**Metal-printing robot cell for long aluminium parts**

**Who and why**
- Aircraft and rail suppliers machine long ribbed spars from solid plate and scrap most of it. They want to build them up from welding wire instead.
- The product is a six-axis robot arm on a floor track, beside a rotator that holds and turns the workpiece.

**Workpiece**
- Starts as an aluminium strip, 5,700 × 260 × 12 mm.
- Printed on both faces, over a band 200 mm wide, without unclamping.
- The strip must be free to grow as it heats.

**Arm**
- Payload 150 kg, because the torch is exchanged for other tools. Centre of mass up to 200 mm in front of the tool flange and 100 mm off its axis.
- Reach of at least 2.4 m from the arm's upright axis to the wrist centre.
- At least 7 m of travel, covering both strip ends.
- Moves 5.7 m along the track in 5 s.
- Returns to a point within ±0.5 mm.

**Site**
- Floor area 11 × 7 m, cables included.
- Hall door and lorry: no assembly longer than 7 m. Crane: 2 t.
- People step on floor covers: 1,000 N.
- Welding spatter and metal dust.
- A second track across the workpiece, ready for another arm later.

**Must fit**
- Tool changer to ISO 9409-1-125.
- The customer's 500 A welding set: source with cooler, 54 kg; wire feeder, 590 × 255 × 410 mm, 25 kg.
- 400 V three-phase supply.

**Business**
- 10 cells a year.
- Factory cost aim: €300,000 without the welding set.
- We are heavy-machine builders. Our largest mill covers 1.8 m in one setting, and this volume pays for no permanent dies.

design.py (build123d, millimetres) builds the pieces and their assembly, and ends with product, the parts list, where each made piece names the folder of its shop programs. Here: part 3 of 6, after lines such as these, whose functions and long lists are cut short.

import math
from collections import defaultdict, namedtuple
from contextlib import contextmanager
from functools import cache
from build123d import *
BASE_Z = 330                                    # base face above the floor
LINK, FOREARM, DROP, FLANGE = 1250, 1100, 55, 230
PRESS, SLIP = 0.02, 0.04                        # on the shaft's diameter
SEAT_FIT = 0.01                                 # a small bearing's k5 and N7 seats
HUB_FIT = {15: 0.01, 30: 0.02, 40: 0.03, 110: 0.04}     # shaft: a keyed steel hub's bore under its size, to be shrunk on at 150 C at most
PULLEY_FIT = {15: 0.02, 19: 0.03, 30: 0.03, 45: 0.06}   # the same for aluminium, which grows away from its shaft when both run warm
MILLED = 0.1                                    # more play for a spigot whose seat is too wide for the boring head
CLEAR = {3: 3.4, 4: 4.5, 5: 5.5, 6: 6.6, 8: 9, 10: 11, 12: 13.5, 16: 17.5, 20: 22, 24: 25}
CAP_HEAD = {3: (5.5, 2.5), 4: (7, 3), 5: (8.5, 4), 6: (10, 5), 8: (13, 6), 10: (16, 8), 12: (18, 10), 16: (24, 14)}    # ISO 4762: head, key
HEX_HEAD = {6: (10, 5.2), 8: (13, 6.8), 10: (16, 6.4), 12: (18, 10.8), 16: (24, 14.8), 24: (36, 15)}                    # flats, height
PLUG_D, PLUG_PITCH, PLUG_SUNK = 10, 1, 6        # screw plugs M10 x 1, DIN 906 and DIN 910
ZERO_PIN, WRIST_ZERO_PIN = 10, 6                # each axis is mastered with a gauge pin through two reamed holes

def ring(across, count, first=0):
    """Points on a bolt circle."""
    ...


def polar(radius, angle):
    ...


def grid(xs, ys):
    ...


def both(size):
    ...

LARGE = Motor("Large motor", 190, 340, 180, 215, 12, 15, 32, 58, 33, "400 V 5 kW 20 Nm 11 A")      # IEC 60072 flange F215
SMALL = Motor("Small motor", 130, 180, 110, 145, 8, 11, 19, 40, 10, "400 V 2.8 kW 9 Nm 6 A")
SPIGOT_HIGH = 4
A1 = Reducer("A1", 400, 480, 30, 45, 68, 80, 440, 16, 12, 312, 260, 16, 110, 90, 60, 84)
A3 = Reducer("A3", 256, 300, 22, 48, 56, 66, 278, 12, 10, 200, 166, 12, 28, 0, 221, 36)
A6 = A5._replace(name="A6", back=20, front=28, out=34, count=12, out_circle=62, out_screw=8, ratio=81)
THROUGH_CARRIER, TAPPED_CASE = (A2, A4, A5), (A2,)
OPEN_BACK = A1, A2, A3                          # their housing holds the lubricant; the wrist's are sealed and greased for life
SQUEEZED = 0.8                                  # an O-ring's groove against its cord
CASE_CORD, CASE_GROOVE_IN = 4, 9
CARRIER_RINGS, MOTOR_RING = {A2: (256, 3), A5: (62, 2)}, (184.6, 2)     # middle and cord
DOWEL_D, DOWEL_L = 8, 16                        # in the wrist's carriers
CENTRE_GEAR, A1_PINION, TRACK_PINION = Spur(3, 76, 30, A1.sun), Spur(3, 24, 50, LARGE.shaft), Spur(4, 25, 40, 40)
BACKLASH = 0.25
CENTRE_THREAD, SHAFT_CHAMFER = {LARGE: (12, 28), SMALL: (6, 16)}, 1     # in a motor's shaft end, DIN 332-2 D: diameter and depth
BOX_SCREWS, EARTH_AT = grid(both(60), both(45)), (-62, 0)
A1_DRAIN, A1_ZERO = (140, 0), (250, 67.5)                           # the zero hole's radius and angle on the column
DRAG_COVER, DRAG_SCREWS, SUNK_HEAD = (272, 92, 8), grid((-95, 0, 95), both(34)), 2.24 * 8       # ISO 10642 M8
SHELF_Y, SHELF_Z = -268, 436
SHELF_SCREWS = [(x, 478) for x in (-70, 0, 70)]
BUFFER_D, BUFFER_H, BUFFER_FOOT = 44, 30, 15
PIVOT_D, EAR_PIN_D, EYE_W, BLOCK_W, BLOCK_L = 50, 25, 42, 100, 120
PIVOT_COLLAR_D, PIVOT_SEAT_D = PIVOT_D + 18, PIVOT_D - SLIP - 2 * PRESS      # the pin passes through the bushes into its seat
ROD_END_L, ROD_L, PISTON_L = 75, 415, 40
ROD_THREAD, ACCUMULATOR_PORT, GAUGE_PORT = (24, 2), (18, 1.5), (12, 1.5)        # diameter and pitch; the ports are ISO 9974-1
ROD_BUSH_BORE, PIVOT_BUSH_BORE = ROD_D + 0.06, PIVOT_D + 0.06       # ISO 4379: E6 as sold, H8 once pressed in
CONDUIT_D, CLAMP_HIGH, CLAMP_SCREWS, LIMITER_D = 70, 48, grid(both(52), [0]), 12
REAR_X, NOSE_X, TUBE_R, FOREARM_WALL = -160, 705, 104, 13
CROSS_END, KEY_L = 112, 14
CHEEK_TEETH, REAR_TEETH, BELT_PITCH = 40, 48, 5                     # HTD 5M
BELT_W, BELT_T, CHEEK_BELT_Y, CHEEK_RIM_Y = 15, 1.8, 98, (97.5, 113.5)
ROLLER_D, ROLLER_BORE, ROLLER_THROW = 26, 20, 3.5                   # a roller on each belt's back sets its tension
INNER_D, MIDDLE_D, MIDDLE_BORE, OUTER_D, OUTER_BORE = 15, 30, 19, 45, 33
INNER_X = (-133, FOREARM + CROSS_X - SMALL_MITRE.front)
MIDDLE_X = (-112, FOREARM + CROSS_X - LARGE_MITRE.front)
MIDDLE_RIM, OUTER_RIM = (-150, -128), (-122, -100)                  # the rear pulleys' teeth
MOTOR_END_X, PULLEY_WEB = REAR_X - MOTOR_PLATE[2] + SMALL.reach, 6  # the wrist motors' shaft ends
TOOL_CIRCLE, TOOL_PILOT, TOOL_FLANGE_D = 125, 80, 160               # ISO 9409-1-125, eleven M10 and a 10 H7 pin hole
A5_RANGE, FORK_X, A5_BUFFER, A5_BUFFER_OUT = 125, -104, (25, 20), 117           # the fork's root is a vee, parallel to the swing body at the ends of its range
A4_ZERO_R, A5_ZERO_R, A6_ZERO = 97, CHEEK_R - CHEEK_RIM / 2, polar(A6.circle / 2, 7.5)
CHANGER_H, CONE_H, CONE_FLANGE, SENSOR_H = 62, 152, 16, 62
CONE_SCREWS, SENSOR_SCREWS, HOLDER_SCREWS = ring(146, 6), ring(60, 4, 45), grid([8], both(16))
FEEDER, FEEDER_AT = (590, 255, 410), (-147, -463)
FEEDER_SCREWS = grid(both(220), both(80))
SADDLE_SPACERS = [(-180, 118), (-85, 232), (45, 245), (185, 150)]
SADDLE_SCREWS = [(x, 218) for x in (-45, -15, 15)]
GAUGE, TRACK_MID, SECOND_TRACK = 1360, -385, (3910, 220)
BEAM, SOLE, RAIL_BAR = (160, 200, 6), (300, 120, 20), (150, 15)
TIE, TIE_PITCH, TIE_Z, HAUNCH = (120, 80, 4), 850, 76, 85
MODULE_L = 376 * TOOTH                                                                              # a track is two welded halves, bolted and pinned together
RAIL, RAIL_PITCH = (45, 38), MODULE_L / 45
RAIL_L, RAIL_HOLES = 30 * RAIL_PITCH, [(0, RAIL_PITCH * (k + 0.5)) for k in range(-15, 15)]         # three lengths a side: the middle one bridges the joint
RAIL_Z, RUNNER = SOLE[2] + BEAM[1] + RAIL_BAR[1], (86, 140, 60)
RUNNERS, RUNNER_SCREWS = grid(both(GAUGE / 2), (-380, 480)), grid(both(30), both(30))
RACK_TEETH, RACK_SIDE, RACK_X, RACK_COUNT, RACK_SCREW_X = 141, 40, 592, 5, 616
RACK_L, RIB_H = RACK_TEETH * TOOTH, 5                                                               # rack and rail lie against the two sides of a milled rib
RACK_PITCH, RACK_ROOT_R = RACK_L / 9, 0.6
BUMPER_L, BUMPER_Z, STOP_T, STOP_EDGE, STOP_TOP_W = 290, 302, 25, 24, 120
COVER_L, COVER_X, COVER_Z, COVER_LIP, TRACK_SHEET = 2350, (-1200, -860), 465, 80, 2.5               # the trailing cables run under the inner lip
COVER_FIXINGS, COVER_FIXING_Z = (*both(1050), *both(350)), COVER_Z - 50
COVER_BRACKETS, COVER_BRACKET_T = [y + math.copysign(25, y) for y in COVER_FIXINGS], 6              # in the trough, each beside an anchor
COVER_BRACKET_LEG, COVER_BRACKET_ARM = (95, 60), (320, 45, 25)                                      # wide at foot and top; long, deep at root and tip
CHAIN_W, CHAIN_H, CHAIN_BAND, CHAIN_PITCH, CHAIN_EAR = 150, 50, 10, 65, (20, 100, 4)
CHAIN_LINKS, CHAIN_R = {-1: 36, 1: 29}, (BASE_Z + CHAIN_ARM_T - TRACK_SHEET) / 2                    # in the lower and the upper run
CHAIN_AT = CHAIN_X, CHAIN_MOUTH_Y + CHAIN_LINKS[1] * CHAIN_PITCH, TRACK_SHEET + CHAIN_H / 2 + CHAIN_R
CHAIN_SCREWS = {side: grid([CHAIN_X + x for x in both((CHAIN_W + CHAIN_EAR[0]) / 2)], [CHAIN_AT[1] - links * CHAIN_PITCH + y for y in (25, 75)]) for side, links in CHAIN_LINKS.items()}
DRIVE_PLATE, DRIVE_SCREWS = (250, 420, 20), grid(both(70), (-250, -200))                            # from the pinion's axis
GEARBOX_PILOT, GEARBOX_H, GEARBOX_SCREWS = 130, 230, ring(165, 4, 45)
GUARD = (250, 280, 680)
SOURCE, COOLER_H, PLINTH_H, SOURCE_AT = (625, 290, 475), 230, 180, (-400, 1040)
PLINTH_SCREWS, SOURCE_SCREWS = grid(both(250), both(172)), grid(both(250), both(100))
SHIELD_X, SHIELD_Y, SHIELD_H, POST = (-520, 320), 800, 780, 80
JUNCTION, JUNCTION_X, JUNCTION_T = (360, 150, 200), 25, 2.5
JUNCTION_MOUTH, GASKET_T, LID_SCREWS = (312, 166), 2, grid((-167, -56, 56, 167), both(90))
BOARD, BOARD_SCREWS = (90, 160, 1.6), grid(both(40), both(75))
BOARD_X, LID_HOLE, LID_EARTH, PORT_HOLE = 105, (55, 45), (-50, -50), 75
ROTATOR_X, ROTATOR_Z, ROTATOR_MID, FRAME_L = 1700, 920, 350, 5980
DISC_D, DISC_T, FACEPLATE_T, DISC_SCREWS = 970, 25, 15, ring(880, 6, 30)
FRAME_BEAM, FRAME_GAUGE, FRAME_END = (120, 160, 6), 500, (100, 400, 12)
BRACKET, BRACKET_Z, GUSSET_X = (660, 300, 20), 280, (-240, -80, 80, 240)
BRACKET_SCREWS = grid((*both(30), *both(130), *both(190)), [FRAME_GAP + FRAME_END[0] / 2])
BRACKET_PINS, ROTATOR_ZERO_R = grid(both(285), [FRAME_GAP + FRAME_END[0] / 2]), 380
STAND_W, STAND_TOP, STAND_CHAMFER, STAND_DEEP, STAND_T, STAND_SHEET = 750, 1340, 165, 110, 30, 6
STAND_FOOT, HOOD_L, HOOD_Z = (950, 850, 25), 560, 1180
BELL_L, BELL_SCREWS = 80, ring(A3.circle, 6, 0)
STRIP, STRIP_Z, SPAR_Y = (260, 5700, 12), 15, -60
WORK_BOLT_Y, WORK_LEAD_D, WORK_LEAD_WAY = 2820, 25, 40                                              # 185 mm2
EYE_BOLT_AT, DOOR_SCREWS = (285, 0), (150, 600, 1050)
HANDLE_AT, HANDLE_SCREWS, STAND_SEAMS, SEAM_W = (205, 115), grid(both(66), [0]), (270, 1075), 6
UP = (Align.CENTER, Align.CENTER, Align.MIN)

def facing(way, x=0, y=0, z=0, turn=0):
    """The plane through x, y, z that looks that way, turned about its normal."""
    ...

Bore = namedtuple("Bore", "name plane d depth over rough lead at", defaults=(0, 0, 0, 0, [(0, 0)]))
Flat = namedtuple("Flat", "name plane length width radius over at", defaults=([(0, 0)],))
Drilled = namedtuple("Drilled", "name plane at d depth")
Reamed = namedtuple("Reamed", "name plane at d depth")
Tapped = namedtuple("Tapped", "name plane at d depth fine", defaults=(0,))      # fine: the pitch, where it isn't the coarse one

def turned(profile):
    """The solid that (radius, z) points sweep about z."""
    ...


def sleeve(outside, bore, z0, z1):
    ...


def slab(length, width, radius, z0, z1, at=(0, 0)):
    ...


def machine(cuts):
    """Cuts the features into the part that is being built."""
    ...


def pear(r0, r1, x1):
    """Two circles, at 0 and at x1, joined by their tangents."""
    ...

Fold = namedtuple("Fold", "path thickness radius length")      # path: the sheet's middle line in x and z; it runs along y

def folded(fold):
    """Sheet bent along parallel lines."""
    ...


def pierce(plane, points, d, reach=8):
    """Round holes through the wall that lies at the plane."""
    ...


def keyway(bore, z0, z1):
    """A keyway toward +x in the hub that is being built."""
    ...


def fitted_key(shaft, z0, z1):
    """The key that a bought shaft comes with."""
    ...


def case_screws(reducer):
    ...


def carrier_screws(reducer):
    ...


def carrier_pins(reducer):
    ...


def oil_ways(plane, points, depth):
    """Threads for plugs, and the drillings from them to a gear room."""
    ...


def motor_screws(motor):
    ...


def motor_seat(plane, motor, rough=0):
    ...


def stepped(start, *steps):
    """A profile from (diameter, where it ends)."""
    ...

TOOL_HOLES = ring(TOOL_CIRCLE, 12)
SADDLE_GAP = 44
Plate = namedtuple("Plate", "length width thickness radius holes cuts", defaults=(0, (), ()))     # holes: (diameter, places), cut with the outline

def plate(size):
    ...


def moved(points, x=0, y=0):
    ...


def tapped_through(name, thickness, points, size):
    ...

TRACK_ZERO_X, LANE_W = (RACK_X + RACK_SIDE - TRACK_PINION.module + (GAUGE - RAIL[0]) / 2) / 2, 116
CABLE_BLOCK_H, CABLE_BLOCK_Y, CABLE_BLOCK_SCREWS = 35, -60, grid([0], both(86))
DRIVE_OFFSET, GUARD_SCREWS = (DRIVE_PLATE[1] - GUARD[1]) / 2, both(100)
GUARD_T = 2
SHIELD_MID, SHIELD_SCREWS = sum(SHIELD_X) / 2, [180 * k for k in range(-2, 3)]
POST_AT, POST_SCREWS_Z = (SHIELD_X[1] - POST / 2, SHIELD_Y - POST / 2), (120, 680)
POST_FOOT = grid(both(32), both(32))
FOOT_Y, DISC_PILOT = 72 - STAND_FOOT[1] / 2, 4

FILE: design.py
DISC_CUTS = [Bore("carrier pilot", facing("-z"), A3.carrier + MILLED, DISC_PILOT, lead=0.5), Drilled("carrier screws", facing("+z", z=DISC_T), carrier_screws(A3), CLEAR[12], DISC_T),
             tapped_through("faceplate", DISC_T, DISC_SCREWS, 12), Reamed("zero hole", facing("+z", z=DISC_T), [(0, ROTATOR_ZERO_R)], ZERO_PIN, DISC_T + 1)]


def rotator_disc_blank():
    return sleeve(DISC_D, WORK_LEAD_WAY, 0, DISC_T)


@cache
def make_rotator_disc():
    with BuildPart() as disc:
        add(rotator_disc_blank())
        machine(DISC_CUTS)
    return disc.part


@cache
def make_faceplate():
    with BuildPart() as disc:
        with BuildSketch():
            Circle(DISC_D / 2)
            Circle(A3.carrier / 2, mode=Mode.SUBTRACT)
            with Locations(*DISC_SCREWS, (0, ROTATOR_ZERO_R)):
                Circle(CLEAR[12] / 2, mode=Mode.SUBTRACT)
        extrude(amount=FACEPLATE_T)
    return disc.part


GUSSET_T = 12

@cache
def make_bracket_gusset():
    with BuildPart() as gusset:
        with BuildSketch():
            Polygon((0, 0), (BRACKET[1] - 15, 0), (BRACKET[1] - 15, 14), (20, 115), (0, 115), align=None)
        extrude(amount=GUSSET_T)
    return gusset.part


def stand_outline(less=0):
    half, top = STAND_W / 2 - less, STAND_TOP - less
    return [(half, STAND_FOOT[2]), (half, top - STAND_CHAMFER), (half - STAND_CHAMFER, top)]


def stand_plate(thickness, opening):
    with BuildPart() as wall:
        with BuildSketch():
            Polygon(*stand_outline(), *[(-x, z) for x, z in stand_outline()[::-1]], align=None)
            with Locations((0, ROTATOR_Z)):
                Circle(opening / 2, mode=Mode.SUBTRACT)
        extrude(amount=thickness)
    return wall.part


STAND_FRONT_CUTS = [Flat("seam", facing("-z", y=STAND_SEAMS[0], z=1), STAND_W + 10, SEAM_W, SEAM_W / 2, 1),
                    Bore("reducer seat", facing("-z", y=ROTATOR_Z), A3.case + MILLED, STAND_T + 0.5, rough=A3.case - 8, lead=1),
                    tapped_through("reducer and bell", STAND_T, moved(case_screws(A3) + BELL_SCREWS, y=ROTATOR_Z), A3.screw),
                    Reamed("zero hole", facing("+z", z=STAND_T), [(0, ROTATOR_Z - ROTATOR_ZERO_R)], ZERO_PIN, STAND_T + 1)]


@cache
def make_stand_front():
    with BuildPart() as front:
        add(stand_plate(STAND_T, A3.case - 6))
        machine(STAND_FRONT_CUTS)
    return front.part


@cache
def make_stand_back():
    return stand_plate(STAND_SHEET, 420)


MOTOR_BELL_CUTS = [Bore("reducer seat", facing("-z"), A3.case + MILLED, A3.back - STAND_T + 2, rough=110, lead=1), *motor_seat(facing("+z", z=BELL_L), LARGE, 110),
                   Drilled("screws", facing("+z", z=BELL_L), BELL_SCREWS, CLEAR[10], BELL_L + 1)]
BELL_PLUGS = ring(224, 2, 90)                   # filler and drain
MOTOR_BELL_OIL_WAYS = oil_ways(facing("+z", z=BELL_L), BELL_PLUGS, BELL_L + STAND_T - A3.back)


def motor_bell_blank():
    return sleeve(A3.rim + 10, 120, 0, BELL_L)


@cache
def make_motor_bell():
    with BuildPart() as bell:
        add(motor_bell_blank())
        machine(MOTOR_BELL_CUTS + MOTOR_BELL_OIL_WAYS)
    return bell.part


SADDLE_T, SADDLE_POST_T = 4, 6


@cache
def make_saddle_cheek():
    with BuildPart() as cheek:
        with BuildSketch() as arch:
            Polygon((-170, 78), (-60, 196), (70, 210), (192, 112), (218, 160), (62, 272), (-98, 258), (-208, 118), align=None)
            fillet(arch.vertices(), 12)
            with Locations(*SADDLE_SPACERS):
                Circle(CLEAR[8] / 2, mode=Mode.SUBTRACT)
            with Locations(*SADDLE_SCREWS):
                Circle(CLEAR[6] / 2, mode=Mode.SUBTRACT)
        extrude(amount=SADDLE_T)
    return cheek.part


SHOE, SHOE_TOP, SHOE_SCREWS = (130, SADDLE_GAP + 2 * SADDLE_T), TUBE_R + 24, grid(both(16), [TUBE_R + 12])
SADDLE_SHOE_CUTS = [Tapped("post screws", facing("-y", y=-SHOE[1] / 2), SHOE_SCREWS, 8, 20)]


@cache
def make_saddle_shoe():
    """It sits on the forearm's tube, whose axis is x."""
    with BuildPart() as shoe:
        with BuildSketch(Plane.YZ):
            Rectangle(SHOE[1], SHOE_TOP, align=(Align.CENTER, Align.MIN))
            Circle(TUBE_R + SLIP, mode=Mode.SUBTRACT)
        extrude(amount=SHOE[0] / 2, both=True)
        machine(SADDLE_SHOE_CUTS)
    return shoe.part


@cache
def make_saddle_post():
    with BuildPart() as post:
        with BuildSketch() as outline:
            Polygon((-30, 48), (30, 48), (62, 240), (52, 272), (-68, 262), (-70, 228), align=None)
            fillet(outline.vertices(), 6)
            for d, places in ((CLEAR[6], SADDLE_SCREWS), (CLEAR[8], moved(SHOE_SCREWS, y=-DROP)), (15, SADDLE_SPACERS[2:3])):
                with Locations(*places):
                    Circle(d / 2, mode=Mode.SUBTRACT)
        extrude(amount=SADDLE_POST_T)
    return post.part


# ================================================================ folded sheet
SHEET_NUT_HOLE = 6.5


def nut_holes(name, plane, points):
    return Drilled(name, plane, points, SHEET_NUT_HOLE, 4)


def channel(width, low, high, far_high=None):
    """A U's middle line, with its floor at low."""
    return [(-width / 2, far_high or high), (-width / 2, low), (width / 2, low), (width / 2, high)]


COVER_W = COVER_X[1] - COVER_X[0]
TRACK_COVER = Fold(channel(COVER_W - TRACK_SHEET, COVER_Z - TRACK_SHEET / 2, COVER_Z - COVER_LIP), TRACK_SHEET, 3, COVER_L - 4)
CHAIN_TROUGH = Fold(channel(COVER_W - 3 * TRACK_SHEET, TRACK_SHEET / 2, 280, COVER_Z - 20), TRACK_SHEET, 3, COVER_L - 4)
SOCKET, SOCKET_SCREWS, SOCKET_HOLE = (62, 90, 95), grid([0], both(52)), 44
SUPPLIES = [("Connector", 28), ("Connector", 10), ("Connector", 16), ("Welding socket", WORK_LEAD_D), ("Gas coupling", 12)]     # motors, data, mains, welding return, argon
TROUGH_WALL, TROUGH_SOCKETS = facing("+x", 2 * TRACK_SHEET - COVER_W / 2, turn=90), [(50, 150 * k) for k in range(len(SUPPLIES))]
CHAIN_TROUGH_CUTS = [nut_holes("cover", facing("-x", TRACK_SHEET - COVER_W / 2, z=COVER_FIXING_Z), grid(COVER_FIXINGS, [0])),
                     nut_holes("sockets", TROUGH_WALL.offset(-TRACK_SHEET).reverse(), [(x, -y) for at in TROUGH_SOCKETS for x, y in moved(SOCKET_SCREWS, *at)]),
                     Drilled("chain studs", facing("+z", z=TRACK_SHEET), moved(CHAIN_SCREWS[-1], -sum(COVER_X) / 2, COVER_L / 2 - TRACK_MID), 6, 4)]


@cache
def make_track_cover():
    with BuildPart() as cover:
        add(folded(TRACK_COVER))
        pierce(facing("-x", -COVER_W / 2, z=COVER_FIXING_Z), grid(COVER_FIXINGS, [0]), CLEAR[5])
    return cover.part


@cache
def make_chain_trough():
    with BuildPart() as trough:
        add(folded(CHAIN_TROUGH))
        pierce(TROUGH_WALL, TROUGH_SOCKETS, SOCKET_HOLE)
        pierce(Plane.XY, grid([-120], COVER_FIXINGS), CLEAR[10])
        machine(CHAIN_TROUGH_CUTS)
    return trough.part


@cache
def make_cover_bracket():
    """Its origin is the corner of the trough's floor and outer wall, and its arm carries the cover over the drag chain."""
    (foot, top), (reach, root, tip), high = COVER_BRACKET_LEG, COVER_BRACKET_ARM, COVER_Z - 2 * TRACK_SHEET
    with BuildPart() as bracket:
        with BuildSketch() as outline:
            Polygon((0, 0), (foot, 0), (top, high - root), (reach, high - tip), (reach, high), (0, high), align=None)
            fillet(outline.vertices().sort_by_distance((top, high - root))[0], 25)
            chamfer(outline.vertices().group_by(Axis.X)[0], 8)
        extrude(amount=COVER_BRACKET_T)
    return bracket.part


GUARD_X, GUARD_Y = GUARD[0] / 2 + GUARD_T / 2, GUARD[1] / 2 + 3
GUARD_PORT = facing("+x", GUARD_X, 120 - GUARD[2] / 2, -95)
GUARD_WALL = Fold([(GUARD_X, GUARD_T / 2 - GUARD_Y), (GUARD_X, GUARD_Y), (-GUARD_X - GUARD_T / 2, GUARD_Y)], GUARD_T, 2, GUARD[2])


@cache
def make_guard_wall():
    with BuildPart() as wall:
        add(folded(GUARD_WALL))
        pierce(facing("+x", GUARD_X, (DRIVE_PLATE[2] - GUARD[2]) / 2), grid([0], GUARD_SCREWS), CLEAR[6])
        pierce(GUARD_PORT, [(0, 0)], 50)
        with Locations((-GUARD_T, -GUARD[2] / 2, GUARD_Y)):
            Box(GUARD[0] + 10, 2 * DRIVE_PLATE[2] + 2, 14, mode=Mode.SUBTRACT)
    return wall.part


SPATTER_SHIELD = Fold([(42, 2), (2, 2), (2, SHIELD_H)], 4, 6, SHIELD_X[1] - SHIELD_X[0])


@cache
def make_spatter_shield():
    with BuildPart() as shield:
        add(folded(SPATTER_SHIELD))
        pierce(Plane.XY, grid([24], SHIELD_SCREWS), CLEAR[8])
        pierce(facing("+x", y=SHIELD_MID - POST_AT[0]), grid([0], POST_SCREWS_Z), CLEAR[8])
    return shield.part


PLINTH_T, PLINTH_HALF = 3, SOURCE[1] / 2
SOURCE_PLINTH = Fold([(-PLINTH_HALF - 45, PLINTH_T / 2), *channel(SOURCE[1], PLINTH_H - PLINTH_T / 2, PLINTH_T / 2), (PLINTH_HALF + 45, PLINTH_T / 2)], PLINTH_T, 4, SOURCE[0])


@cache
def make_source_plinth():
    with BuildPart() as plinth:
        add(folded(SOURCE_PLINTH))
        pierce(facing("+z", turn=90), PLINTH_SCREWS, CLEAR[8])
        pierce(facing("+z", z=PLINTH_H, turn=90), SOURCE_SCREWS, CLEAR[8])
    return plinth.part


SHELF_T = 8
SHELF_REACH, SHELF_NOSE, CONDUIT_FOOT = SHELF_Y - FEEDER_AT[1], 210, (290, -374)     # the nose before the feeder carries the conduit's gland
GLAND_SCREWS, GLAND_FLANGE, GLAND_H = grid(both(42), both(42)), 8, 50
SHELF_X = FEEDER_AT[0] + SHELF_NOSE / 2
FEEDER_SHELF = Fold([(SHELF_T / 2, 66), (SHELF_T / 2, -SHELF_T / 2), (SHELF_REACH + FEEDER[1] / 2 - 10, -SHELF_T / 2)], SHELF_T, 10, FEEDER[0] - 20 + SHELF_NOSE)


@cache
def make_feeder_shelf():
    """x runs away from the column, and the feeder stands on z = 0."""
    with BuildPart() as shelf:
        add(folded(FEEDER_SHELF))
        pierce(facing("+x"), moved(SHELF_SCREWS, -SHELF_X, -SHELF_Z), CLEAR[12], 10)
        pierce(facing("+z", SHELF_REACH, -SHELF_NOSE / 2, turn=90), FEEDER_SCREWS, CLEAR[8], 10)
        for points, d in ((GLAND_SCREWS, CLEAR[8]), ([(0, 0)], CONDUIT_D)):
            pierce(facing("+z", SHELF_Y - CONDUIT_FOOT[1], CONDUIT_FOOT[0] - SHELF_X), points, d, 10)
    return shelf.part


JUNCTION_RIM_Z, LID_Z = JUNCTION[1] - JUNCTION_T, JUNCTION[1] + GASKET_T
JUNCTION_BOX = Fold(channel(JUNCTION[0] - JUNCTION_T, JUNCTION_T / 2, JUNCTION_RIM_Z), JUNCTION_T, 2.5, JUNCTION[2] - 2 * JUNCTION_T)
JUNCTION_WALL = Plate(JUNCTION[0], JUNCTION_RIM_Z, JUNCTION_T)
JUNCTION_LID = Plate(JUNCTION[0], JUNCTION[2], JUNCTION_T, 4, [(CLEAR[5], LID_SCREWS), (32, [LID_HOLE]), (CLEAR[8], [LID_EARTH])])
JUNCTION_RIM_CUTS = [nut_holes("lid", facing("+z", z=JUNCTION_T), LID_SCREWS)]
TERMINALS, TERMINAL_X, TERMINAL_SCREWS = (64, 136, 84), -130, grid([0], both(74))
SOCKETS = both(45)
SOCKET_WALL = facing("-x", -JUNCTION[0] / 2, z=JUNCTION[1] / 2)
JUNCTION_BOX_CUTS = [tapped_through("board", JUNCTION_T, moved(BOARD_SCREWS, BOARD_X), 3), nut_holes("terminals", facing("+z", z=JUNCTION_T), moved(TERMINAL_SCREWS, TERMINAL_X)),
                     nut_holes("sockets", SOCKET_WALL, [p for x in SOCKETS for p in moved(SOCKET_SCREWS, x)])]


@cache
def make_junction_box():
    """Its back lies on z = 0."""
    with BuildPart() as box:
        add(folded(JUNCTION_BOX))
        pierce(facing("+z", -JUNCTION_X), BOX_SCREWS, CLEAR[6])
        pierce(facing("+z", -JUNCTION_X), [EARTH_AT], CLEAR[8])
        pierce(facing("+z", -JUNCTION_X), [(0, 0)], PORT_HOLE)
        pierce(SOCKET_WALL, grid(SOCKETS, [0]), SOCKET_HOLE)
        machine(JUNCTION_BOX_CUTS)
    return box.part


@cache
def make_junction_wall():
    return plate(JUNCTION_WALL)


def junction_frame(thickness, hole):
    with BuildPart() as frame:
        add(plate(Plate(JUNCTION[0], JUNCTION[2], thickness, 0, [(hole, LID_SCREWS)])))
        add(slab(*JUNCTION_MOUTH, 4, 0, thickness), mode=Mode.SUBTRACT)
    return frame.part


@cache
def make_junction_rim():
    return junction_frame(JUNCTION_T, SHEET_NUT_HOLE)


@cache
def make_junction_lid():
    return plate(JUNCTION_LID)


STAND_SIDE = Fold([*stand_outline(STAND_SHEET / 2 + 6), (0, STAND_TOP - STAND_SHEET / 2 - 6)], STAND_SHEET, 10, STAND_DEEP)
HOOD_HALF = STAND_W / 2 - 20
STAND_HOOD = Fold([(HOOD_HALF - STAND_SHEET / 2, STAND_FOOT[2]), (HOOD_HALF - STAND_SHEET / 2, HOOD_Z - STAND_SHEET / 2), (0, HOOD_Z - STAND_SHEET / 2)], STAND_SHEET, 10, HOOD_L)
DOOR_IN, DOOR_H, EYE_BOLT_Y = 25, HOOD_Z - STAND_FOOT[2] - 6, both(200)
STAND_HOOD_CUTS = [Tapped("door screws", facing("+x", HOOD_HALF), grid(both(HOOD_L / 2 - DOOR_IN), DOOR_SCREWS), 6, 9),
                   Drilled("eye bolts", facing("+z", z=HOOD_Z), grid(EYE_BOLT_AT[:1], EYE_BOLT_Y), CLEAR[16], 7),
                   Drilled("handle", facing("+z", z=HOOD_Z), moved(HANDLE_SCREWS, *HANDLE_AT), CLEAR[8], 7)]
STAND_SIDE_SEAM = Flat("seam", facing("+x", STAND_SIDE.path[0][0] + STAND_SHEET / 2 - 0.4, z=STAND_SEAMS[1]), STAND_DEEP + 10, SEAM_W, 1, 1)
STAND_DOOR = Fold(channel(2 * HOOD_HALF + 3, -6, 45), 3, 4, DOOR_H)
DOOR_SOCKET = facing("-z", y=DOOR_H / 2 - 120, z=-7.5)
STAND_DOOR_CUTS = [nut_holes("socket", DOOR_SOCKET, SOCKET_SCREWS)]


@cache
def make_stand_side():
    with BuildPart() as side:
        add(folded(STAND_SIDE))
        machine([STAND_SIDE_SEAM])
    return side.part


@cache
def make_stand_hood():
    with BuildPart() as hood:
        add(folded(STAND_HOOD))
        machine(STAND_HOOD_CUTS)
    return hood.part


@cache
def make_stand_door():
    with BuildPart() as door:
        add(folded(STAND_DOOR))
        pierce(facing("+x", z=DOOR_IN), [(HOOD_Z - DOOR_H / 2 - z, 0) for z in DOOR_SCREWS], CLEAR[6] + 0.4, STAND_W)
        pierce(DOOR_SOCKET, [(0, 0)], SOCKET_HOLE)
        machine(STAND_DOOR_CUTS)
    return door.part


# ================================================================ lengths of stock, along y
def box_section(width, height, wall):
    with BuildSketch() as outline:
        RectangleRounded(width, height, 2 * wall)
        RectangleRounded(width - 2 * wall, height - 2 * wall, wall, mode=Mode.SUBTRACT)
    return outline.sketch


def box_tube(size, length, cuts=()):
    with BuildPart() as tube:
        with BuildSketch(Plane.XZ):
            add(box_section(*size))
        extrude(amount=length / 2, both=True)
        machine(cuts)
    return tube.part


TIE_L = GAUGE - BEAM[0]
FRAME_END_L = FRAME_GAUGE + FRAME_BEAM[0] + 20
FRAME_END_TOP = facing("+z", z=FRAME_END[1] / 2)
FRAME_END_CUTS = [Tapped("bracket screws", FRAME_END_TOP, [(0, x) for x, _ in BRACKET_SCREWS], 12, 17), Reamed("bracket pins", FRAME_END_TOP, [(0, x) for x, _ in BRACKET_PINS], 12, FRAME_END[2] + 1),
                  *[Drilled("work lead's way", facing(way, x, z=FRAME_END[1] / 2 - BRACKET_Z), [(0, 0)], WORK_LEAD_WAY, FRAME_END[2] + 1) for way, x in zip(("-x", "+x"), both(FRAME_END[0] / 2))]]


@cache
def make_track_beam():
    return box_tube(BEAM, MODULE_L)


@cache
def make_cross_tie():
    return box_tube(TIE, TIE_L)


@cache
def make_frame_beam():
    return box_tube(FRAME_BEAM, FRAME_L)


@cache
def make_frame_end():
    return box_tube(FRAME_END, FRAME_END_L, FRAME_END_CUTS)


FRAME_END_CAP = Plate(FRAME_END[0] - 10, FRAME_END[1] - 10, STAND_SHEET, 20, [(12, [(0, 0)])])


@cache
def make_frame_end_cap():
    return plate(FRAME_END_CAP)


HAUNCH_W, HAUNCH_TOE = 100, 8


@cache
def make_tie_haunch():
    with BuildPart() as haunch:
        with BuildSketch(Plane.XZ):
            Polygon((0, 0), (HAUNCH + HAUNCH_TOE, 0), (HAUNCH_TOE, HAUNCH), (0, HAUNCH), align=None)
        extrude(amount=HAUNCH_W / 2, both=True)
    return haunch.part


RAIL_BAR_L = MODULE_L / 3
RAIL_SCREWS = [(0, RAIL_PITCH * k) for k in range(-7, 8)]
RACK_SCREWS = [(RACK_SCREW_X - GAUGE / 2, RACK_PITCH * (k + 0.5)) for k in range(-4, 4)]
RAIL_BAR_SEATS = {"rail seat": (-RAIL[0] / 2, RAIL_BAR[0] / 2 + 4), "rack seat": (-RAIL_BAR[0] / 2 - 4, RACK_X + RACK_SIDE - TRACK_PINION.module - GAUGE / 2)}
# All of these are cut after welding.
RAIL_BAR_CUTS = [*[Flat(name, facing("+z", (x0 + x1) / 2, z=RAIL_BAR[1], turn=90), RAIL_BAR_L + 24, x1 - x0, 10, RIB_H) for name, (x0, x1) in RAIL_BAR_SEATS.items()],
                 tapped_through("rail screws", RAIL_BAR[1], RAIL_SCREWS, 12), tapped_through("rack screws", RAIL_BAR[1], RACK_SCREWS, 10),
                 Reamed("zero hole", facing("+z", z=RAIL_BAR[1] + RIB_H), [(TRACK_ZERO_X - GAUGE / 2, 0)], ZERO_PIN, 12),
                 Drilled("tooling holes", facing("+z", z=RAIL_BAR[1] + RIB_H), grid([TRACK_ZERO_X - GAUGE / 2], (*both(200), *both(600))), 9, RAIL_BAR[1] + RIB_H + 1)]


@cache
def make_rail_bar():
    with BuildPart() as bar:
        Box(RAIL_BAR[0], RAIL_BAR_L, RAIL_BAR[1] + RIB_H, align=UP)
        machine(RAIL_BAR_CUTS)
    return bar.part


POST_OUTLINE = [tuple(Vector(x, y).rotate(Axis.Z, 90 * k))[:2] for k in range(4)
                for x, y in [(POST / 2, -POST / 2)] + [(POST / 2 - deep, slot + side) for slot in both(20) for deep, side in ((0, -4), (10, -4), (10, 4), (0, 4))]]
POST_HOLLOW = [(-24, -24), (24, -24), (24, 24), (-24, 24)]
SHIELD_POST_CUTS = [Tapped("shield screws", facing("+y", y=POST / 2), grid([0], [-z for z in POST_SCREWS_Z]), 8, 19), Tapped("foot screws", facing("-z"), POST_FOOT, 6, 16)]


@cache
def make_shield_post():
    with BuildPart() as post:
        with BuildSketch():
            Polygon(*POST_OUTLINE, align=None)
            Polygon(*POST_HOLLOW, align=None, mode=Mode.SUBTRACT)
        extrude(amount=SHIELD_H)
        machine(SHIELD_POST_CUTS)
    return post.part


@cache
def make_resolver_board():
    return plate(Plate(*BOARD, 0, [(3.2, BOARD_SCREWS)]))


# ================================================================ bought parts
def bore_at(plane, points, d, depth):
    """Plain holes down from a plane; a thread is drawn at its major diameter."""
    with Locations(plane), Locations(*points):
        Cylinder(d / 2, depth, align=(Align.CENTER, Align.CENTER, Align.MAX), mode=Mode.SUBTRACT)


@cache
def make_cap_screw(d, length):
    head, key = CAP_HEAD[d]
    with BuildPart() as screw:
        add(turned([(0, -length), (d / 2 - 0.6, -length), (d / 2, 0.6 - length), (d / 2, 0), (head / 2, 0), (head / 2, 0.9 * d), (head / 2 - 0.1 * d, d), (0, d)]))
        with BuildSketch(Plane.XY.offset(d)):
            RegularPolygon(key / 2, 6, major_radius=False)
        extrude(amount=-0.55 * d, mode=Mode.SUBTRACT)
    return screw.part


@cache
def make_sunk_screw(d, length):
    with BuildPart() as screw:
        add(turned([(0, -length), (d / 2, -length), (d / 2, (d - SUNK_HEAD) / 2), (SUNK_HEAD / 2, 0), (0, 0)]))
        with BuildSketch():
            RegularPolygon(2.5, 6, major_radius=False)
        extrude(amount=-3, mode=Mode.SUBTRACT)
    return screw.part


def hexagon(d):
    with BuildPart() as head:
        with BuildSketch():
            RegularPolygon(HEX_HEAD[d][0] / 2, 6, major_radius=False)
        extrude(amount=HEX_HEAD[d][1])
    return head.part


@cache
def make_hex_bolt(d, length, stud=0):
    return hexagon(d) + sleeve(d, 0, -length, stud)


@cache
def make_clamp_sleeve():
    """It takes the screw's preload off the plastic."""
    return sleeve(LIMITER_D, CLEAR[8], 0, CLAMP_HIGH) + sleeve(16, CLEAR[8], CLAMP_HIGH, CLAMP_HIGH + 1)


@cache
def make_sheet_nut():
    return sleeve(9, 5, -3, 0) + sleeve(SHEET_NUT_HOLE + 4 * PRESS, 5, 0, 2.2)


@cache
def make_set_screw(d, length):
    with BuildPart() as screw:
        add(turned([(0, -length), (d / 2 - 0.6, -length), (d / 2, 0.6 - length), (d / 2, 0), (0, 0)]))
        with BuildSketch():
            RegularPolygon(d / 4, 6, major_radius=False)
        extrude(amount=-0.6 * d, mode=Mode.SUBTRACT)
    return screw.part


@cache
def make_o_ring(middle, cord):
    """Drawn free, about z = 0; its groove squeezes it by a fifth."""
    with BuildPart() as seal:
        Torus(middle / 2, cord / 2)
    return seal.part


def face_groove(middle, cord, z):
    add(sleeve(middle + 1.35 * cord, middle - 1.35 * cord, z - SQUEEZED * cord, z), mode=Mode.SUBTRACT)


def make_grommet(hole, sheet):
    return turned([(hole / 2 - 4, -2), *[(d / 2, z) for d, z in stepped(-2, (hole + 3, 0), (hole, sheet), (hole + 3, sheet + 2))], (hole / 2 - 4, sheet + 2)])


@cache
def make_conduit_gland():
    with BuildPart() as gland:
        add(slab(104, 104, 10, 0, GLAND_FLANGE))
        add(sleeve(CONDUIT_D + 14, 0, 0, GLAND_H))
        for d, depth in ((CONDUIT_D + 2, GLAND_H - GLAND_FLANGE), (CONDUIT_D - 14, GLAND_H)):
            bore_at(Plane.XY.offset(GLAND_H), [(0, 0)], d, depth)
        bore_at(Plane.XY.offset(GLAND_FLANGE), GLAND_SCREWS, CLEAR[8], GLAND_FLANGE)
    return gland.part


LUG_T = 3


def lug_mouth(d):
    return 2 * d, 0, 3 * d


def make_cable_lug(d):
    x, _, z = lug_mouth(d)
    with BuildPart() as lug:
        with BuildSketch():
            add(pear(1.15 * d, d, x))
            Circle(CLEAR[d] / 2, mode=Mode.SUBTRACT)
        extrude(amount=LUG_T)
        add(Pos(x, 0) * sleeve(1.8 * d, 0, LUG_T, z))
    return lug.part


WORK_LUG = (46, 6, 100)                         # its palm's width and thickness, and how far its mouth is from the bolt


@cache
def make_work_lug():
    """Straight, with its palm on z = 0 and its mouth toward +x."""
    width, thickness, reach = WORK_LUG
    with BuildPart() as lug:
        add(slab(70, width, 8, 0, thickness, (15, 0)))
        add(facing("+x", z=STRIP_Z) * sleeve(2 * STRIP_Z - 2, 0, 40, reach))
        bore_at(Plane.XY.offset(thickness), [(0, 0)], CLEAR[12], thickness)
    return lug.part


@cache
def make_lid_grommet():
    """It closes on the track motor's two cables."""
    with BuildPart() as grommet:
        add([make_grommet(32, JUNCTION_T), sleeve(26, 0, -2, JUNCTION_T + 2)])
        for d, x in zip(LEAD_D, LID_WAYS):
            pierce(Plane.XY, [(x, 0)], d)
    return grommet.part


@cache
def make_port_grommet():
    """It shuts the junction box against the base's hollow, and closes on the seven cables that rise through A1"""
    with BuildPart() as grommet:
        add([make_grommet(PORT_HOLE, JUNCTION_T), sleeve(PORT_HOLE - 6, 0, -2, JUNCTION_T + 2)])
        for kind in (POWER, SIGNAL):
            pierce(Plane.XY, [port_way(name, kind) for name in ("A1", "A2")], LEAD_D[kind])
            pierce(Plane.XY, [port_way("Arm", kind)], TRUNK_D[kind])
        pierce(Plane.XY, [(0, TOOL_CABLE_WAY)], TOOL_CABLE_D)
    return grommet.part


@cache
def make_sheet_stud():
    return sleeve(6 + 4 * PRESS, 0, 0, TRACK_SHEET) + sleeve(6, 0, TRACK_SHEET, 15)


@cache
def make_drag_chain(side):
    """The lower (-1) or the upper (1) run, each with half of the bend, whose centre is the origin. Its links are drawn as one."""
    length, z = CHAIN_LINKS[side] * CHAIN_PITCH, side * CHAIN_R
    pins = [(-k * CHAIN_PITCH, z) for k in range(CHAIN_LINKS[side])] + [polar(CHAIN_R, side * angle) for angle in (22.5, 45, 67.5)]
    with BuildPart() as chain:
        with BuildSketch(*[Plane.YZ.offset(x) for x in both((CHAIN_W - CHAIN_BAND) / 2)]):
            Circle(CHAIN_R + CHAIN_H / 2)
            Circle(CHAIN_R - CHAIN_H / 2, mode=Mode.SUBTRACT)
            with Locations((CHAIN_R, z)):
                Rectangle(2 * CHAIN_R, 2 * CHAIN_R - 0.2, mode=Mode.INTERSECT)
            with Locations((-length / 2, z)):
                Rectangle(length, CHAIN_H)
            with Locations(*pins):
                Circle(6, mode=Mode.SUBTRACT)
        extrude(amount=CHAIN_BAND / 2, both=True)
        with Locations(*[(0, -(k + 0.5) * CHAIN_PITCH, z + face) for k in range(0, CHAIN_LINKS[side] - 1, 2) for face in both(CHAIN_H / 2 - 1.5)]):
            Box(CHAIN_W - CHAIN_BAND, 16, 3)
        with Locations(*[(x, CHAIN_EAR[1] / 2 - length, z - CHAIN_H / 2) for x in both((CHAIN_W + CHAIN_EAR[0]) / 2)]):
            Box(*CHAIN_EAR, align=UP)
        pierce(facing("+z", -CHAIN_AT[0], -CHAIN_AT[1], z - CHAIN_H / 2), CHAIN_SCREWS[side], CLEAR[6])
    return chain.part


CABLE_LANES = [30 * (k - 2) for k in range(len(SUPPLIES))]


@cache
def make_cable_block():
    """Its rubber inserts are left out."""
    with BuildPart() as block:
        add(slab(20, 190, 4, 0, CABLE_BLOCK_H))
        for y, (_, d) in zip(CABLE_LANES, SUPPLIES):
            pierce(facing("+x", z=CABLE_BLOCK_H / 2), [(y, 0)], d + 2, 20)
        bore_at(Plane.XY.offset(CABLE_BLOCK_H), CABLE_BLOCK_SCREWS, CLEAR[6], CABLE_BLOCK_H)
    return block.part


@cache
def make_nut(d):
    return hexagon(d) - sleeve(d, 0, 0, d)


@cache
def make_ring(outside, bore, width):
    return sleeve(outside, bore, 0, width)


def make_race(bearing, inner):
    split = bearing.bore + 0.32 * (bearing.outside - bearing.bore)
    return make_ring(split, bearing.bore, bearing.width) if inner else make_ring(bearing.outside + SEAT_FIT, split + 0.1, bearing.width)


@cache
def make_key():
    with BuildPart() as key:
        with BuildSketch():
            SlotOverall(KEY_L, 5)
        extrude(amount=5)
    return key.part


def motor_stations(motor):
    """Where the winding, the rear bearing, the brake and the resolver begin and end behind the flange."""
    return [-round(motor.length * share) for share in (0.12, 0.6, 0.64, 0.7, 0.83, 0.86, 0.94)]


def motor_plugs(motor):
    """The mouths of the power and the resolver socket, which look toward the flange."""
    return [(x, motor.side / 2 + 20, 90 - motor.length) for x in both(22)]


@cache
def make_motor_housing(motor):
    front, rear, wall, brake, _, _, end = motor_stations(motor)
    with BuildPart() as housing:
        add(slab(motor.side, motor.side, 0.08 * motor.side, -motor.flange, 0))
        for z0, z1, less in ((-motor.flange, front, 0), (front, rear, 4), (rear, brake, 0), (brake, end, 4), (end, -motor.length, 24)):
            with BuildSketch(Plane.XY.offset(z0)) as shell:
                Rectangle(motor.side - less, motor.side - less)
                chamfer(shell.vertices(), 0.3 * motor.side - less / 2)
            extrude(amount=z1 - z0)
        add(sleeve(motor.side / 5, 0, -motor.length - 2, -motor.length))
        Cylinder(motor.spigot / 2 - SLIP / 2, SPIGOT_HIGH, align=UP)
        for x, y, z in motor_plugs(motor):
            add(slab(30, 30, 4, z - 60, z - 30, (x, y - 14)))
            add(Pos(x, y, z) * sleeve(27, 0, -58, 0))
        for z0, z1 in ((rear, front), (end, brake)):
            add(sleeve(0.86 * motor.side, 0, z0, z1), mode=Mode.SUBTRACT)
        add(sleeve(2 * motor.shaft, 0, brake, front + 12), mode=Mode.SUBTRACT)
        add(sleeve(motor.shaft + 0.1, 0, front, SPIGOT_HIGH), mode=Mode.SUBTRACT)
        if motor is LARGE:
            face_groove(*MOTOR_RING, 0)
        bore_at(Plane.XY, motor_screws(motor), CLEAR[motor.screw], motor.flange)
    return housing.part


@cache
def make_motor_stator(motor):
    front, rear = motor_stations(motor)[:2]
    with BuildPart() as stator:
        add(sleeve(0.86 * motor.side, motor.side / 2 + 1.5, rear + 6, front - 6))
        bore_at(Plane.XY, ring(0.66 * motor.side, 12), 0.1 * motor.side, motor.length)
    return stator.part


@cache
def make_motor_rotor(motor):
    front, rear, *_, end = motor_stations(motor)
    with BuildPart() as rotor:
        add(turned([(0, end + 2), *[(d / 2, z) for d, z in stepped(end + 2, (motor.shaft, rear - 2), (motor.shaft + 8, rear + 14), (motor.side / 2, front - 14),
                                                                     (motor.shaft + 8, front - 0.1), (motor.shaft, motor.reach))], (0, motor.reach)]))
        fitted_key(motor.shaft, 22, motor.reach - 2)
        if motor is LARGE:
            chamfer(rotor.edges().group_by(Axis.Z)[-1], SHAFT_CHAMFER)
        bore_at(Plane.XY.offset(motor.reach), [(0, 0)], *CENTRE_THREAD[motor])
    return rotor.part


@cache
def make_motor_brake(motor):
    return sleeve(0.86 * motor.side, motor.shaft + 1, *motor_stations(motor)[4:2:-1])


@cache
def make_motor_resolver(motor):
    return sleeve(2 * motor.shaft + 10, motor.shaft + 1, *motor_stations(motor)[6:4:-1])


def make_motor_bearing(motor):
    return make_ring(2 * motor.shaft, motor.shaft + SLIP, 12)


def reducer_z(reducer, share):
    return round(share * (reducer.front + reducer.back)) - reducer.back


def crank_places(reducer):
    return ring((reducer.sun + reducer.carrier) / 2, 3)


def crank_d(reducer):
    return round((reducer.carrier - reducer.sun) / 5)


def case_bore(reducer):
    return round(0.9 * reducer.case)


def carrier_posts(reducer, play=0):
    width = 1.6 * CLEAR[reducer.out_screw] + 2 * play
    with BuildSketch() as posts:
        for angle in (60, 180, 300):
            with BuildLine(mode=Mode.PRIVATE):
                arc = CenterArc((0, 0), reducer.out_circle / 2, angle - 15, 30)
            SlotArc(arc, width)
    return posts.sketch


@cache
def make_reducer_case(reducer):
    """The pin ring with its flange."""
    with BuildPart() as case:
        add(sleeve(reducer.case - SLIP, case_bore(reducer), -reducer.back, reducer.front))
        add(sleeve(reducer.rim, reducer.case - 4, 0, reducer.flange))
        with Locations(Plane.XY.offset(reducer_z(reducer, 0.37))), PolarLocations(case_bore(reducer) / 2, RING_PINS):
            Cylinder(reducer.case / 70, reducer_z(reducer, 0.65) - reducer_z(reducer, 0.37), align=UP)
        if reducer in OPEN_BACK:
            z = CASE_GROOVE_IN - reducer.back
            add(sleeve(reducer.case + 1, reducer.case - 2 * SQUEEZED * CASE_CORD, z - 0.68 * CASE_CORD, z + 0.68 * CASE_CORD), mode=Mode.SUBTRACT)
        bore_at(Plane.XY.offset(reducer.flange), case_screws(reducer), reducer.screw if reducer in TAPPED_CASE else CLEAR[reducer.screw], reducer.flange)
        if reducer is A6:
            bore_at(Plane.XY.offset(reducer.flange), [A6_ZERO], WRIST_ZERO_PIN, reducer.flange)
    return case.part


RING_PINS = 40


@cache
def make_reducer_carrier(reducer):
    """Two flanges joined by three posts, which pass through the discs."""
    back, low, high = (reducer_z(reducer, share) for share in (0.18, 0.36, 0.66))
    with BuildPart() as carrier:
        add(sleeve(reducer.carrier - SLIP, reducer.sun + 0.1, back, low))
        extrude(Pos(0, 0, low) * carrier_posts(reducer), high - low, dir=(0, 0, 1))
        add(sleeve(reducer.carrier - SLIP, reducer.bore, high, reducer.out))
        bore_at(Plane.XY.offset(reducer_z(reducer, 0.82)), crank_places(reducer), crank_d(reducer), 200)
        if reducer in CARRIER_RINGS:
            face_groove(*CARRIER_RINGS[reducer], reducer.out)
        if reducer not in OPEN_BACK:
            bore_at(Plane.XY.offset(reducer.out), carrier_pins(reducer), DOWEL_D + PRESS, DOWEL_L / 2 + 1)
        if reducer is A1:
            bore_at(Plane.XY.offset(reducer.out), [A1_DRAIN], PLUG_D, reducer.out - high)
        if reducer in THROUGH_CARRIER:
            bore_at(Plane.XY.offset(reducer.out), carrier_screws(reducer), CLEAR[reducer.out_screw], 200)
        else:
            bore_at(Plane.XY.offset(reducer.out), carrier_screws(reducer), reducer.out_screw, 2 * reducer.out_screw)
    return carrier.part

@cache
def make_reducer_disc(reducer):
    """A cycloidal disc."""
    reach, pin = case_bore(reducer) / 2 - reducer.case / 70 - 0.3, reducer.case / 70
    with BuildPart() as disc:
        with BuildSketch():
            Circle(reach)
            with PolarLocations(reach + pin, RING_PINS - 1):
                Circle(1.8 * pin, mode=Mode.SUBTRACT)
            Circle(reducer.sun / 2 + 2, mode=Mode.SUBTRACT)
            add(carrier_posts(reducer, 1.5), mode=Mode.SUBTRACT)
            with Locations(*crank_places(reducer)):
                Circle(crank_d(reducer) / 2, mode=Mode.SUBTRACT)
        extrude(amount=round(0.12 * (reducer.front + reducer.back)))
    return disc.part


@cache
def make_reducer_crank(reducer):
    """A crankshaft with its planet gear."""
    planet = (reducer.carrier - reducer.sun) / 4 - 0.5
    z0, z1, z2 = (reducer_z(reducer, share) for share in (0.04, 0.15, 0.82))
    return turned([(0, z0), (planet, z0), (planet, z1), (crank_d(reducer) / 2, z1), (crank_d(reducer) / 2, z2), (0, z2)])


def make_reducer_bearing(reducer):
    return make_ring(case_bore(reducer), reducer.carrier, round(0.16 * (reducer.front + reducer.back)))


def make_reducer_seal(reducer):
    """Drawn free: the carrier squeezes it by an eighth."""
    return make_ring(case_bore(reducer), reducer.carrier - (case_bore(reducer) - reducer.carrier) / 8, reducer.front - reducer_z(reducer, 0.9))


@cache
def make_reducer_input(reducer, start, socket=0, depth=0):
    """The input gear: with a keyed socket for the shaft that drives it, or with a key of its own."""
    with BuildPart() as gear:
        add(sleeve(reducer.sun, reducer.bore, start, reducer_z(reducer, 0.66) - 0.1))
        add(sleeve(reducer.sun + 3.4, reducer.bore, reducer_z(reducer, 0.36) + 0.1, reducer_z(reducer, 0.42)))
        if socket:
            add(sleeve(max(socket + 14, reducer.sun), reducer.bore, start, start + depth + 6))
            add(sleeve(socket, 0, start, start + depth), mode=Mode.SUBTRACT)
            keyway(socket, start, start + depth)
        else:
            fitted_key(reducer.sun, start + 1, start + depth)
    return gear.part


@cache
def make_mitre_gear(gear):
    """Its cones meet at z = 0; a tooth stands on +x."""
    cone = gear.module * gear.teeth / math.sqrt(2)
    toe, high, deep = 1 - gear.face / cone, 0.9 * gear.module, 1.2 * gear.module

    def point(over, across=0, share=1):
        return Vector((cone + over) / math.sqrt(2), across, (cone - over) / math.sqrt(2)) * share

    rim = [(p.X, p.Z) for p in (point(-deep - 1, share=toe), point(high, share=toe), point(high), point(-deep - 4))]
    quarter = math.pi * gear.module / 4 + BACKLASH / 2
    flank = [(-deep, quarter - 0.3 * deep), (0, quarter), (high + 1, quarter + 0.52 * (high + 1))]
    gap = Solid.make_loft([Wire.make_polygon([point(o, w, share) for o, w in flank] + [point(o, -w, share) for o, w in flank[::-1]]) for share in (toe - 0.1, 1.1)], ruled=True)
    with BuildPart() as wheel:
        add(turned([((gear.bore - HUB_FIT[gear.bore]) / 2, gear.front), (rim[0][0] - 1, gear.front), *rim, (gear.hub / 2, rim[-1][1]), (gear.hub / 2, gear.back - 2),
                    (gear.bore / 2 + 2.5, gear.back - 2), (gear.bore / 2 + 2.5, gear.back), ((gear.bore - HUB_FIT[gear.bore]) / 2, gear.back)]))
        with PolarLocations(0, gear.teeth, 180 / gear.teeth):
            add(gap, mode=Mode.SUBTRACT)
        keyway(gear.bore, 0, gear.back)
    return wheel.part


def pulley_d(teeth):
    return teeth * BELT_PITCH / math.pi - 1.14


@cache
def make_pulley(teeth, bore, rim, hub, hub_d, hollow=0, flanged=False):
    """rim and hub: where each begins and ends; hollow: the room inside a rim that overhangs its hub."""
    with BuildPart() as pulley:
        with BuildSketch(Plane.XY.offset(rim[0])):
            Circle(pulley_d(teeth) / 2)
            with PolarLocations(pulley_d(teeth) / 2, teeth):
                Rectangle(4, 2.8, mode=Mode.SUBTRACT)
        extrude(amount=rim[1] - rim[0])
        add(sleeve(hub_d, 0, min(rim[0], hub[0]), hub[1]))
        if flanged:
            add([sleeve(pulley_d(teeth) + 5, 0, z, z + 0.8) for z in (rim[0] - 0.8, rim[1])])
        ends = min(rim[0], hub[0]) - 1, max(rim[1], hub[1]) + 1
        add(sleeve(bore - PULLEY_FIT[bore], 0, *ends), mode=Mode.SUBTRACT)
        if hollow:
            add(sleeve(hollow, 0, ends[0], hub[0]), mode=Mode.SUBTRACT)
        keyway(bore, *ends)
    return pulley.part


@cache
def make_motor_pulley():
    """A screw draws the web in its bore against the motor shaft's end."""
    rim = REAR_X + 2, OUTER_RIM[1]
    with BuildPart() as pulley:
        add(make_pulley(REAR_TEETH, SMALL.shaft, rim, rim, 40))
        add(sleeve(40, CLEAR[CENTRE_THREAD[SMALL][0]], MOTOR_END_X, rim[1]))
        add(sleeve(SMALL.shaft, 0, MOTOR_END_X + PULLEY_WEB, rim[1]), mode=Mode.SUBTRACT)
    return pulley.part


@cache
def belt_outline(teeth, centres, roller, over):
    """A line so far over the pulleys' teeth, with its +y run pressed in by the roller."""
    wheel, back, half = pulley_d(teeth) / 2 + over, ROLLER_D / 2 + BELT_T - over, centres / 2
    angle = math.degrees(math.atan2(roller, half) + math.acos((wheel + back) / math.hypot(half, roller)))
    (wx, wy), (bx, by) = polar(wheel, angle), polar(back, angle)
    with BuildSketch() as outline:
        with BuildLine():
            Line((-half, -wheel), (half, -wheel))
            for side in both(1):
                ThreePointArc((side * half, -wheel), (side * (half + wheel), 0), (side * (half - wx), wy))
                Line((side * (half - wx), wy), (side * bx, roller - by))
            ThreePointArc((-bx, roller - by), (0, roller - back), (bx, roller - by))
        make_face()
    return outline.sketch


@cache
def make_belt(teeth, centres, roller):
    """Its teeth are left out."""
    with BuildPart() as belt:
        with BuildSketch():
            add(belt_outline(teeth, centres, roller, BELT_T))
            add(belt_outline(teeth, centres, roller, SLIP / 2), mode=Mode.SUBTRACT)
        extrude(amount=BELT_W)
    return belt.part


@cache
def make_roller_stud(belt, throw=0):
    """belt: how far the belt lies over its foot. With a throw it turns about a screw from above; without, it is tapped from below."""
    top = belt + BELT_W + 1
    with BuildPart() as stud:
        add(sleeve(ROLLER_BORE, 0, 0, top))
        if throw:
            bore_at(Plane.XY.offset(top), [(-throw, 0)], CLEAR[6], top)
            bore_at(Plane.XY.offset(top), [(-throw, 0)], 10.6, top - ROLLER_GRIP)
        else:
            bore_at(facing("-z"), [(0, 0)], 6, 14)
    return stud.part


ROLLER_GRIP = 27


@cache
def make_coupling():
    """Shrunk on the inner shaft; the motor's shaft slides into it. Its crowned teeth, which take up misalignment, are left out."""
    with BuildPart() as coupling:
        for bore, play, z0, z1 in ((SMALL.shaft, SLIP, REAR_X + 2, INNER_X[0]), (INNER_D, -HUB_FIT[INNER_D], INNER_X[0], MIDDLE_X[0] - 2)):
            add(sleeve(34, bore + play, z0, z1))
            keyway(bore, z0, z1)
    return coupling.part


@cache
def make_gearbox_case():
    """A planetary gearbox whose output points to +z."""
    with BuildPart() as case:
        add(slab(150, 150, 14, -24, 0))
        add(sleeve(GEARBOX_PILOT - SLIP, 0, -GEARBOX_H, 50))
        add(slab(LARGE.side, LARGE.side, 14, -GEARBOX_H, 26 - GEARBOX_H))
        for d, z0, z1 in ((LARGE.spigot, -GEARBOX_H, 5 - GEARBOX_H), (50.1, -GEARBOX_H, 50), (110.1, -150.1, -19.9)):
            add(sleeve(d, 0, z0, z1), mode=Mode.SUBTRACT)
        bore_at(Plane.XY, GEARBOX_SCREWS, 10, 24)
        bore_at(facing("-z", z=-GEARBOX_H), motor_screws(LARGE), LARGE.screw, 26)
    return case.part


GEARBOX_REACH = BASE_Z + DRIVE_PLATE[2] - RAIL_Z


@cache
def make_gearbox_output():
    with BuildPart() as shaft:
        add(turned([(0, -90), *[(d / 2, z) for d, z in stepped(-90, (110, -20), (50, GEARBOX_REACH - RACK_SIDE), (TRACK_PINION.bore, GEARBOX_REACH))], (0, GEARBOX_REACH)]))
        fitted_key(TRACK_PINION.bore, GEARBOX_REACH - 36, GEARBOX_REACH - 2)
    return shaft.part


@cache
def make_gearbox_input():
    with BuildPart() as shaft:
        add(sleeve(50, LARGE.shaft, 8 - GEARBOX_H, -150))
        add(sleeve(110, 0, -150, -90.1))
        keyway(LARGE.shaft, 8 - GEARBOX_H, -150)
    return shaft.part


@cache
def make_tail_bearing_ring():
    """Its hub floats 6 each way: the frame grows by 3.6 when it warms by 50 K."""
    with BuildPart() as outer:
        add(sleeve(A3.case - SLIP, A3.carrier + SLIP, -STAND_T, A3.front))
        add(sleeve(A3.rim, A3.case - 4, 0, A3.flange))
        add(sleeve(A3.carrier + 20 + SLIP, 0, 4, 36), mode=Mode.SUBTRACT)
        bore_at(Plane.XY.offset(A3.flange), case_screws(A3), CLEAR[A3.screw], A3.flange)
    return outer.part


@cache
def make_tail_bearing_hub():
    with BuildPart() as hub:
        add(sleeve(A3.carrier - SLIP, 120, -STAND_T, A3.out))
        add(sleeve(A3.carrier + 20, 130, 10, 30))
        bore_at(Plane.XY.offset(A3.out), carrier_screws(A3), A3.out_screw, 2 * A3.out_screw)
    return hub.part


def rail_section(play=0):
    half, top = RAIL[0] / 2 + play, RAIL[1] + play
    side = [(half, 0), (half, 12 + play), (half - 6, 18 + play), (half - 6, 22 - play), (half, 28 - play), (half, top - 4), (half - 4, top)]
    return [*side, *[(-x, z) for x, z in side[::-1]]]


@cache
def make_rail():
    """Size 45 profile rail, ISO 12090."""
    with BuildPart() as rail:
        with BuildSketch(Plane.XZ):
            Polygon(*rail_section(), align=None)
        extrude(amount=RAIL_L / 2, both=True)
        bore_at(Plane.XY.offset(RAIL[1]), RAIL_HOLES, 14, RAIL[1])
        bore_at(Plane.XY.offset(RAIL[1]), RAIL_HOLES, 20, 16)
    return rail.part


@cache
def make_runner_block():
    """Size 45 slim block, ISO 12090: four M10 at 60 x 60."""
    with BuildPart() as block:
        with BuildSketch(Plane.XZ):
            with Locations((0, 9)):
                Rectangle(RUNNER[0], RUNNER[2] - 9, align=(Align.CENTER, Align.MIN))
            Polygon(*rail_section(SLIP), align=None, mode=Mode.SUBTRACT)
        extrude(amount=RUNNER[1] / 2, both=True)
        bore_at(Plane.XY.offset(RUNNER[2]), RUNNER_SCREWS, 10, 17)
    return block.part


@cache
def make_track_bumper():
    return turned([(0, -22), *[(d / 2, z) for d, z in stepped(-22, (16, 0), (50, BUMPER_L - 120), (20, BUMPER_L - 20), (42, BUMPER_L))], (0, BUMPER_L)])


@cache
def make_stop_buffer():
    return turned([(5.5, 0), (BUFFER_D / 2, 0), (BUFFER_D / 2, BUFFER_H - 3), (BUFFER_D / 2 - 3, BUFFER_H), (9, BUFFER_H), (9, BUFFER_FOOT), (5.5, BUFFER_FOOT)])


@cache
def make_wrist_buffer():
    d, high = A5_BUFFER
    return turned([(0, -6), (3, -6), (3, 0), (d / 2, 0), (d / 2, high - 2), (d / 2 - 2, high), (0, high)])


@cache
def make_dowel(d, length):
    return turned([(0, 0), (0.4 * d, 0), (d / 2, d / 10), (d / 2, length - d / 10), (0.4 * d, length), (0, length)])


@cache
def make_diamond_pin(d, length):
    """Its upper half bears on two narrow lands along y, and is relieved along x"""
    with BuildPart() as pin:
        add(make_dowel(d - 2 * SLIP, length))
        with BuildSketch():
            Polygon((0.3 * d, 0), (0, 0.6 * d), (-0.3 * d, 0), (0, -0.6 * d), align=None)
        extrude(amount=length, mode=Mode.INTERSECT)
        add(make_dowel(d + PRESS, length / 2))
    return pin.part


@cache
def make_pivot_bush():
    return turned([(PIVOT_BUSH_BORE / 2, -30), (PIVOT_D / 2 + 3 + PRESS, -30), (PIVOT_D / 2 + 3 + PRESS, 0), (PIVOT_COLLAR_D / 2, 0), (PIVOT_COLLAR_D / 2, 2.9), (PIVOT_BUSH_BORE / 2, 2.9)])


@cache
def make_rod_end():
    """Its eye lies about y, and its shank points to -z."""
    with BuildPart() as end:
        Cylinder(38, EYE_W, rotation=(90, 0, 0))
        add(sleeve(38, 0, -ROD_END_L, -20))
        add(sleeve(ROD_THREAD[0], 0, -ROD_END_L - 34, -ROD_END_L))
        Cylinder(EAR_PIN_D / 2, EYE_W, rotation=(90, 0, 0), mode=Mode.SUBTRACT)
    return end.part


@cache
def make_accumulator():
    with BuildPart() as vessel:
        with BuildSketch(Plane.XZ):
            with Locations((0, 105)):
                SlotOverall(160, 116, rotation=90)
            for d, z0, z1 in ((ACCUMULATOR_PORT[0], -12, 0), (28, 0, 32), (28, 180, 196)):
                with Locations((0, z0)):
                    Rectangle(d, z1 - z0, align=(Align.CENTER, Align.MIN))
            with Locations((0, 105)):
                SlotOverall(140, 96, rotation=90, mode=Mode.SUBTRACT)
            Rectangle(8, 100, mode=Mode.SUBTRACT)
            split(bisect_by=Plane.YZ)
        revolve(axis=Axis.Z)
    return vessel.part


@cache
def make_fitting(head, high):
    """A gauge or a filling valve with an M12 x 1.5 stem."""
    return turned([(0, -10), *[(d / 2, z) for d, z in stepped(-10, (12, 0), (18, 3), (head, high))], (0, high)])


@cache
def make_changer_half(master):
    """Robot side or tool side of the changer, with its service modules."""
    with BuildPart() as half:
        with BuildSketch():
            RegularPolygon(88, 6, major_radius=False, rotation=30)
        extrude(amount=CHANGER_H)
        add(sleeve(230, 168, 22, 34), mode=Mode.SUBTRACT)
        for x in (108, -110):
            add(slab(48, 84, 5, 14 if master and x > 0 else 2, CHANGER_H - 1, (x, 0)))
        for angle in (60, 240):
            face = Plane(Rot(0, 0, angle) * facing("+x", 91, z=CHANGER_H / 2).location)
            add(face * slab(96, CHANGER_H - 2, 2, -8, 0))
            bore_at(face, grid((*both(41), *both(32)), both(22)), 5, 2)
            bore_at(face, [(0, 0)], 36 if master else 12, 2)
        if master:
            add(sleeve(TOOL_PILOT - SLIP, 0, -8, CHANGER_H + 30))
            add(facing("-z", *TOOL_HOLES[0], 8) * make_diamond_pin(10, 16))
            add(Pos(-110, 0) * sleeve(24, 0, -30, 4))
            bore_at(Plane.XY.offset(CHANGER_H), TOOL_HOLES[1::2], CLEAR[10], CHANGER_H)
        else:
            bore_at(facing("-z"), [(0, 0)], TOOL_PILOT, 30)
            bore_at(Plane.XY.offset(CHANGER_H), CONE_SCREWS, 8, 18)
        bore_at(Plane.XY.offset(CHANGER_H), TOOL_HOLES[1::2], 17, CHANGER_H - 15 * master)
    return half.part


@cache
def make_collision_sensor():
    with BuildPart() as sensor:
        add(turned([(0, 0), *[(d / 2, z) for d, z in stepped(0, (78, 40), (44, 50), (56, SENSOR_H))], (0, SENSOR_H)]))
        add(slab(50, 36, 5, 6, 38, (-58, 0)))
        bore_at(Plane.XY.offset(SENSOR_H), SENSOR_SCREWS, CLEAR[5], SENSOR_H)
        bore_at(Plane.XY.offset(SENSOR_H), SENSOR_SCREWS, 10, SENSOR_H - 10)
        bore_at(Plane.XY.offset(SENSOR_H), HOLDER_SCREWS, 6, 12)
    return sensor.part
